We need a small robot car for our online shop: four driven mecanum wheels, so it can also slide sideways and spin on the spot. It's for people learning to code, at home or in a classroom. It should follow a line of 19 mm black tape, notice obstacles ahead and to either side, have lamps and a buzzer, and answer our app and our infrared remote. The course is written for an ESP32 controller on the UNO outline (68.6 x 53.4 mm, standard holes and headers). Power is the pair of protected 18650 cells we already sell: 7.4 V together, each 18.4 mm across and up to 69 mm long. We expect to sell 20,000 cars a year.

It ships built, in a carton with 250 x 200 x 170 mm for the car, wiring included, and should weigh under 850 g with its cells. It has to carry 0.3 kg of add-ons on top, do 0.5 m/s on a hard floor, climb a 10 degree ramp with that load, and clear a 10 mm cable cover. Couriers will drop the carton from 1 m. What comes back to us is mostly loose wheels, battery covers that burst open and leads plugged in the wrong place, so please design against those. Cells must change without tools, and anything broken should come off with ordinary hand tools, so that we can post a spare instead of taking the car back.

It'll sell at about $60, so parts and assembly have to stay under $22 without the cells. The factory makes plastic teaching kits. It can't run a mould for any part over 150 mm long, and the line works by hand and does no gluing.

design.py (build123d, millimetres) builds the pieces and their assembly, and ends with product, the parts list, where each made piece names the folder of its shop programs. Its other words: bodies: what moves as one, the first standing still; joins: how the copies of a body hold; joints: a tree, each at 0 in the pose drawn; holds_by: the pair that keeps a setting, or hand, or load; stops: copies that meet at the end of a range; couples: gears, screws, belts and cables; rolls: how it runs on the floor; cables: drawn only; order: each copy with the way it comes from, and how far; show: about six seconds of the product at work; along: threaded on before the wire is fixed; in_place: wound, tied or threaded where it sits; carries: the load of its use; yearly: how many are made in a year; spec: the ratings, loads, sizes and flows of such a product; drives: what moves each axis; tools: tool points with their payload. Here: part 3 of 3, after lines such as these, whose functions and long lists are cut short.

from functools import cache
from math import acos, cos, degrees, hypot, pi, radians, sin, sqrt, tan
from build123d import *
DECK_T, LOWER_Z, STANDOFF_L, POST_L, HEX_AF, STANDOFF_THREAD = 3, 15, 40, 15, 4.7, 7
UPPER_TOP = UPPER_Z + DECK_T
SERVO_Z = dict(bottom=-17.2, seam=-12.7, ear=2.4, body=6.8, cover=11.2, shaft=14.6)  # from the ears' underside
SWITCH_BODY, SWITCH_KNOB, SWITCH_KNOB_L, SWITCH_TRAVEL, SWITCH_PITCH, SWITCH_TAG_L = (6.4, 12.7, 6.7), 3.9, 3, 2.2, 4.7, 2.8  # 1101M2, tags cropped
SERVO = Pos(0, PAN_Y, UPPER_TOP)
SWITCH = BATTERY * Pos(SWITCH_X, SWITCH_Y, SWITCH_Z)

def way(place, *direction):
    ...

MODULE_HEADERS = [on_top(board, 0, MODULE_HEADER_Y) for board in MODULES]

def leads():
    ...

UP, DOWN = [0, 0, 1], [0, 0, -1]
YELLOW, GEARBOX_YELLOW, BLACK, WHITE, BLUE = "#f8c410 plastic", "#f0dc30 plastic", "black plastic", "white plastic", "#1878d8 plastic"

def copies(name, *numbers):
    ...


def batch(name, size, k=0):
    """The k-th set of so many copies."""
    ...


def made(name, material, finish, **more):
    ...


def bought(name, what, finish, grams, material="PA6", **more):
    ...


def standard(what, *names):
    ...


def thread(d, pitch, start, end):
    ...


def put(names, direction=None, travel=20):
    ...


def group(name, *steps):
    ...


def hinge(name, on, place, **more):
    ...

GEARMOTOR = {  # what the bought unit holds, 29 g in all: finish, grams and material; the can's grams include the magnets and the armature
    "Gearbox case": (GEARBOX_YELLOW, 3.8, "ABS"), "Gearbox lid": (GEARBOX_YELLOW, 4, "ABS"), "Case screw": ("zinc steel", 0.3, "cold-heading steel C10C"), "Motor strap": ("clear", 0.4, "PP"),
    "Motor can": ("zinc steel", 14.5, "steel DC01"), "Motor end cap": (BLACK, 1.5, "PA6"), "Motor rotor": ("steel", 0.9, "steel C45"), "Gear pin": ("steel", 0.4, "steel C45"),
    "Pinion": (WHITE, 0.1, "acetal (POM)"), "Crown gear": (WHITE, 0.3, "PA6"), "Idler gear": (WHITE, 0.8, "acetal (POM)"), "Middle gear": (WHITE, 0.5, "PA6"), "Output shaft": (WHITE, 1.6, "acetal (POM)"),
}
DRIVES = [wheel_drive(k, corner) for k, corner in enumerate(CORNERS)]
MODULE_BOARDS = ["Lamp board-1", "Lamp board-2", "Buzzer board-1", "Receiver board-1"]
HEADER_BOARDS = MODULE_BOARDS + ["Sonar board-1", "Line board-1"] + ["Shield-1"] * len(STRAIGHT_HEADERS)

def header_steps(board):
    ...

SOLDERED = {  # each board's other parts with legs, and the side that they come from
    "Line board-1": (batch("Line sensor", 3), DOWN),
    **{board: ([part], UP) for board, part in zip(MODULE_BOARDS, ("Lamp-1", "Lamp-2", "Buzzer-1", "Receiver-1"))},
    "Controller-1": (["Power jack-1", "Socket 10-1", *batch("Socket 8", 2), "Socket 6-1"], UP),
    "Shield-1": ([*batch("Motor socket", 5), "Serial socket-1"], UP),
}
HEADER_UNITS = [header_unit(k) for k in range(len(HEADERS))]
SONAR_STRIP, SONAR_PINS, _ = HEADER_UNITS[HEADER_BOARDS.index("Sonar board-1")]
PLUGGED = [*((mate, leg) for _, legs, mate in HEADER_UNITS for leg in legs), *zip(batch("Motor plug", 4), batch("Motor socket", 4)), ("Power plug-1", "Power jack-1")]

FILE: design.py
def fitted(board):
    """Solders a board's parts aside, and lowers it into its place."""
    name = board.lower()
    return [group(name, put(board), put(*SOLDERED[board], 8), *header_steps(board)), put(f"@{name}", UP)]


MOTOR_UNIT, SERVO_UNIT = "TT geared DC motor 1:48, double shaft, 3-6 V, 0.8 A stall", "micro servo SG90, 5 V, 180 degrees"
SWITCH_UNIT, EYE_UNIT = "slide switch 1101M2, 6 A at 28 V DC", "ultrasonic transducer 16 mm, 40 kHz"
HEADER_UNIT = "pin header, 2.54, 3 A, snapped to length"
FORWARD, REARWARD = [0, -1, 0], [0, 1, 0]

product = {
    "name": "ESP32 smart car with four mecanum wheels",
    "yearly": 20000,
    "pieces": {
        **made("Lower deck", "PC", BLACK), **made("Upper deck", "PC", BLACK), **made("Mask", "PC", BLACK),
        **made("Standoff", "brass C360", "brass", threads=[thread(3, 0.5, (0, 0, 0), (0, 0, STANDOFF_THREAD)), thread(3, 0.5, (0, 0, STANDOFF_L), (0, 0, STANDOFF_L - STANDOFF_THREAD))]),
        **made("Board post", "brass C360", "brass"), **made("Motor bracket", "aluminium 6063-T6", "aluminium"),
        **made("Coupling", "PA6", "#d8d0c8 plastic"),
        **made("Outer half RH", "ABS", YELLOW), **made("Outer half LH", "ABS", YELLOW), **made("Inner half RH", "ABS", YELLOW), **made("Inner half LH", "ABS", YELLOW),
        **made("Roller core", "PP", BLACK), **made("Roller skin", "TPE", "black rubber"), **made("Hub cap", "ABS", BLACK),
        **made("Battery box", "ABS", BLACK), **made("Battery lid", "ABS", BLACK),
        **made("Bridge contact", "steel DC01", "nickel"), **made("End contact", "steel DC01", "nickel"), **made("Contact spring", "spring steel", "nickel"),
        **{k: v for name in ("Controller", "Shield", "Line board", "Lamp board", "Buzzer board", "Receiver board", "Sonar board") for k, v in made(name, "FR4", BLACK).items()},

        **{k: v for name, kind in GEARMOTOR.items() for k, v in bought(name, MOTOR_UNIT, *kind).items()},
        **bought("Servo", SERVO_UNIT, "#1c4cc0 plastic", 8.5, "PC"), **bought("Servo shaft", SERVO_UNIT, WHITE, 0.4, threads=[thread(2, 0.4, (0, 0, SERVO_Z["shaft"]), (0, 0, SERVO_Z["shaft"] - 5))]),
        **bought("Servo horn", "servo horn, double arm, 4.8 spline", WHITE, 0.4),
        **bought("Transducer", EYE_UNIT, "aluminium", 2, "aluminium 5052-H32"), **bought("Transducer gauze", EYE_UNIT, "dark grey paint", 0.1, "stainless steel 304"),
        **bought("Line sensor", "reflective infrared sensor ITR20001", BLACK, 0.3), **bought("Lamp", "blue LED, 5 mm, 20 mA", "#1c64f0 plastic", 0.3, "PC"),
        **bought("Buzzer", "passive magnetic buzzer 12 mm, 5 V, 42 ohms", BLACK, 1.6), **bought("Receiver", "infrared receiver VS1838B, 38 kHz", "tin", 0.5, "steel DC01"),
        **{k: v for n in (3, 4, 5, 6, 8, 10) for k, v in bought(f"Header {n}", HEADER_UNIT, BLUE, 0.02 * n).items()},
        **bought("Header pin", HEADER_UNIT, "tin", 0.04, "brass C260"), **bought("Angled pin", HEADER_UNIT, "tin", 0.05, "brass C260"),
        **{k: v for n in (6, 8, 10) for k, v in bought(f"Socket {n}", f"pin socket 1 x {n}, 2.54", BLUE, 0.09 * n).items()},
        **{k: v for n in (3, 4, 5) for k, v in bought(f"Plug {n}", f"crimp plug 1 x {n}, 2.54", BLACK, 0.12 * n).items()},
        **bought("Motor socket", "JST XH socket, 2 pins, 3 A", WHITE, 0.3), **bought("Serial socket", "JST XH socket, 4 pins, 3 A", WHITE, 0.5), **bought("Motor plug", "JST XH plug, 2 pins, 3 A", WHITE, 0.2),
        **bought("Power jack", "DC barrel jack 5.5 x 2.1, 5 A", BLACK, 1.5), **bought("Power plug", "DC barrel plug 5.5 x 2.1, 5 A", BLACK, 4, "PVC"),
        **bought("Switch", SWITCH_UNIT, "zinc steel", 0.7, "steel DC01"), **bought("Switch slider", SWITCH_UNIT, BLACK, 0.1),
        **bought("Cable tie", "cable tie 2.5 x 100", WHITE, 0.1), **bought("Motor tie", "cable tie 2.5 x 100", WHITE, 0.2), **bought("Lead tie", "cable tie 2.5 x 100", WHITE, 0.1),
        **bought("Cell", "18650 lithium cell, 3.7 V 2200 mAh, button top, protected", BLUE, 45, "steel DC01"),

        # Motor bolts and bracket screws have a nylon locking patch on the thread, which the standard's name leaves out
        **standard("ISO2338 2x32", "Roller pin"),
        **standard("ISO7045 M3x8", "Deck screw", "Bracket screw", "Module screw", "Post screw", "Line screw", "Board screw"),
        **standard("ISO7045 M3x30", "Motor bolt"), **standard("ISO10642 M3x8", "Battery screw"),
        **standard("ISO7045 M2x10", "Servo screw"), **standard("ISO7045 M2x6", "Horn screw"), **standard("ISO7045 M1.6x6", "Sonar screw", "Foot screw"),
        **standard("TAPPING 2.2x8", "Wheel screw"), **standard("TAPPING 2.6x30", "Centre screw"),
        **standard("ISO4032 M3", "Motor nut", "Module nut", "Line nut", "Battery nut"), **standard("ISO4032 M2", "Servo nut"), **standard("ISO4032 M1.6", "Sonar nut", "Foot nut"),
    },
    "bodies": {
        "chassis": ["Lower deck-1", "Upper deck-1"],
        "head": [
            "Servo shaft-1", "Servo horn-1", "Horn screw-1", "Mask-1", "Sonar board-1", SONAR_STRIP, *SONAR_PINS, "Plug 4-1", *batch("Foot screw", 2), *batch("Foot nut", 2),
            *batch("Transducer", 2), *batch("Transducer gauze", 2), *batch("Sonar screw", 4), *batch("Sonar nut", 4),
        ],
        "power": ["Switch slider-1"],
        **{name: members for drive in DRIVES for name, members in drive["bodies"].items()},
    },
    "joins": [
        *[join for drive in DRIVES for join in drive["joins"]],
        *[[part, board, "solder"] for board, (parts, _) in SOLDERED.items() for part in parts],
        *[[leg, board, "solder"] for (_, legs, _), board in zip(HEADER_UNITS, HEADER_BOARDS) for leg in legs],
        *[[eye, "Sonar board-1", "solder"] for eye in batch("Transducer", 2)],
        *[[plug, socket, "press"] for plug, socket in PLUGGED],  # spring contacts grip the pins, and a hand pulls them off again
        ["Contact spring-1", "Bridge contact-1", "solder"], ["Contact spring-2", "End contact-2", "solder"],
        *[[contact, "Battery box-1", "press"] for contact in ("Bridge contact-1", *batch("End contact", 2))], ["Switch-1", "Battery box-1", "snap"],
        ["Battery lid-1", "Battery box-1", "snap"],  # no pull lifts it: a fingernail draws a catch 0.6 outward, with about 6 N
    ],
    "joints": [
        *[joint for drive in DRIVES for joint in drive["joints"]],
        hinge("head", "chassis", SERVO * Pos(0, 0, SERVO_Z["body"]), range=[-90, 90]),
        {"name": "power", "type": "slide", "on": "chassis", "moves": "power", "at": list(SWITCH.position), "axis": REARWARD, "range": [0, SWITCH_TRAVEL], "holds_by": ["Switch-1", "Switch slider-1"]},  # on at 0
    ],
    "stops": [{"joint": "power", "at": at, "between": ["Switch slider-1", "Switch-1"]} for at in (0, SWITCH_TRAVEL)],
    "couples": [couple for drive in DRIVES for couple in drive["couples"]],
    "drives": [*[drive["drive"] for drive in DRIVES], {"joint": "head", "by": ["Servo-1", "Servo shaft-1"], "rated": 0.05, "peak": 0.16, "speed": 500}],
    "rolls": {"along": FORWARD, "wheels": [drive["tyre"] for drive in DRIVES]},
    "tools": [{"on": "Upper deck-1", "at": [0, 0, UPPER_TOP], "payload_kg": 0.3}],
    "carries": [{"on": ["Upper deck-1"], "newtons": 3}],
    # Rails: VIN, 7.4 V from two protected 18650 cells, 1.7 A running and 3.6 A with the four motors and the servo stalled, through the 6 A slide switch (the only stop),
    # 22 and 20 AWG wire, the 5 A jack, a resettable fuse that holds 2 A, and two 3 A header pins.
    # On the controller: 4.7 V, 0.5 A, through one diode from its step-down converter or through another and a fuse from USB, which so never reaches VIN; 3.3 V, 0.5 A, from its regulator. I2C, IO21 and IO22, is on the two pins beside AREF.
    # On the shield, both from VIN: 6.4 V, 4 A, for the motors, and 5 V, 2 A, for servo, lamps, buzzer, receiver and the 3.3 V regulator of the bridges' logic.
    # Four motors, 0.75 A stalled: each has a bridge of the two TB6612 (1.2 A, 3.2 A peak), a resettable fuse that holds 0.35 A and trips at 0.7, and a red and black pair; bridge and fuse
    # leave it 6 V at rated load. Speeds: IO19, IO23, IO26 and IO27, one a wheel. Directions: the shift register, on IO5 and IO16 to IO18. No brakes or encoders.
    # The fifth socket is for an add-on's motor: the same rail and fuse, and off until IO4 switches it on.
    # Servo: 5 V, 0.7 A stalled, IO25, orange lead. Ultrasonic board: 3.3 V, IO13 and IO14, four-wire lead. Line board: 3.3 V, IO35, IO36 and IO39, five-wire lead.
    # Lamps: 5 V, IO2 and IO12. Buzzer: 5 V, IO33. Receiver: 5 V, with a 3.3 V regulator of its own, IO34. Each has a blue, red and black lead in the tied loop;
    # their plugs have no key, and all three-pin headers have one pin-out: signal, 5 V, ground.
    "cables": leads(),

    "order": [
        put("Lower deck-1"),
        *[step for drive in DRIVES for step in drive["gearmotor"]],
        *fitted("Line board-1"), put(batch("Line screw", 2), UP), put(batch("Line nut", 2), DOWN, 8), put("Plug 5-1", REARWARD, 8),
        put(batch("Standoff", 6), UP), put(copies("Deck screw", *range(1, 12, 2)), DOWN, 12),
        group(
            "top", put("Upper deck-1"),
            put(["Servo-1", "Servo shaft-1"], UP, 25), put(batch("Servo screw", 2), UP), put(batch("Servo nut", 2), DOWN, 25),
            *[step for board in MODULE_BOARDS for step in fitted(board)],
            put(batch("Module screw", 8), UP), put(batch("Module nut", 8), DOWN, 8),
            *[put(f"Plug 3-{k + 1}", way(header, 0, 1, 0), 7) for k, header in enumerate(MODULE_HEADERS)],
            put(batch("Board post", 4), UP), put(batch("Post screw", 4), DOWN, 12),
            put("Battery box-1", UP), put(batch("Battery screw", 2), UP, 25), put(batch("Battery nut", 2), DOWN, 8),
            group("bridge", put("Bridge contact-1"), put("Contact spring-1", [1, 0, 0], 8)), put("@bridge", UP),
            group("minus", put("End contact-2"), put("Contact spring-2", [-1, 0, 0], 8)), put("@minus", UP),
            put("End contact-1", UP), put(["Switch-1", "Switch slider-1"], UP), put("Lead tie-1", UP),
        ),
        put("@top", UP, 30), put(copies("Deck screw", *range(2, 13, 2)), UP),
        *fitted("Controller-1"), put(batch("Board screw", 3), UP), *fitted("Shield-1"),
        group("sonar", put("Sonar board-1"), *[put([f"Transducer-{n}", f"Transducer gauze-{n}"], FORWARD, 8) for n in (1, 2)], *header_steps("Sonar board-1")),
        group(
            "head", put("Mask-1"), put("Servo horn-1", UP, 8), put(batch("Foot screw", 2), DOWN, 10), put(batch("Foot nut", 2), UP, 8),
            put("@sonar", REARWARD, 25), put(batch("Sonar screw", 4), FORWARD, 14), put(batch("Sonar nut", 4), REARWARD, 10),
        ),
        put("@head", UP, 15), put("Horn screw-1", UP, 45), put("Plug 4-1", UP, 10),
        *[step for drive in DRIVES for step in drive["wheel"]],
        put(batch("Motor plug", 4), UP, 10), put([*copies("Plug 3", *range(5, 10)), "Plug 4-2", "Plug 5-2"], UP, 10),
        {"put": batch("Cable tie", 3), "in_place": "tied"},
        put(batch("Cell", 2), UP, 25), put("Battery lid-1", UP), put("Power plug-1", [1, 0, 0], 12),
    ],
    "show": [
        {"move": {"roll": 150}, "seconds": 1.2},
        {"move": {"head": 80}, "seconds": 0.7},
        {"move": {"head": -80}, "seconds": 1.1},
        {"move": {"head": 0}, "seconds": 0.6},
        {"light": True, "seconds": 0.5},
        {"move": {"roll": 380}, "seconds": 1.9},
    ],
    "spec": {"size": [179, 224, None], "grams": 765, "volts": 7.4},
}
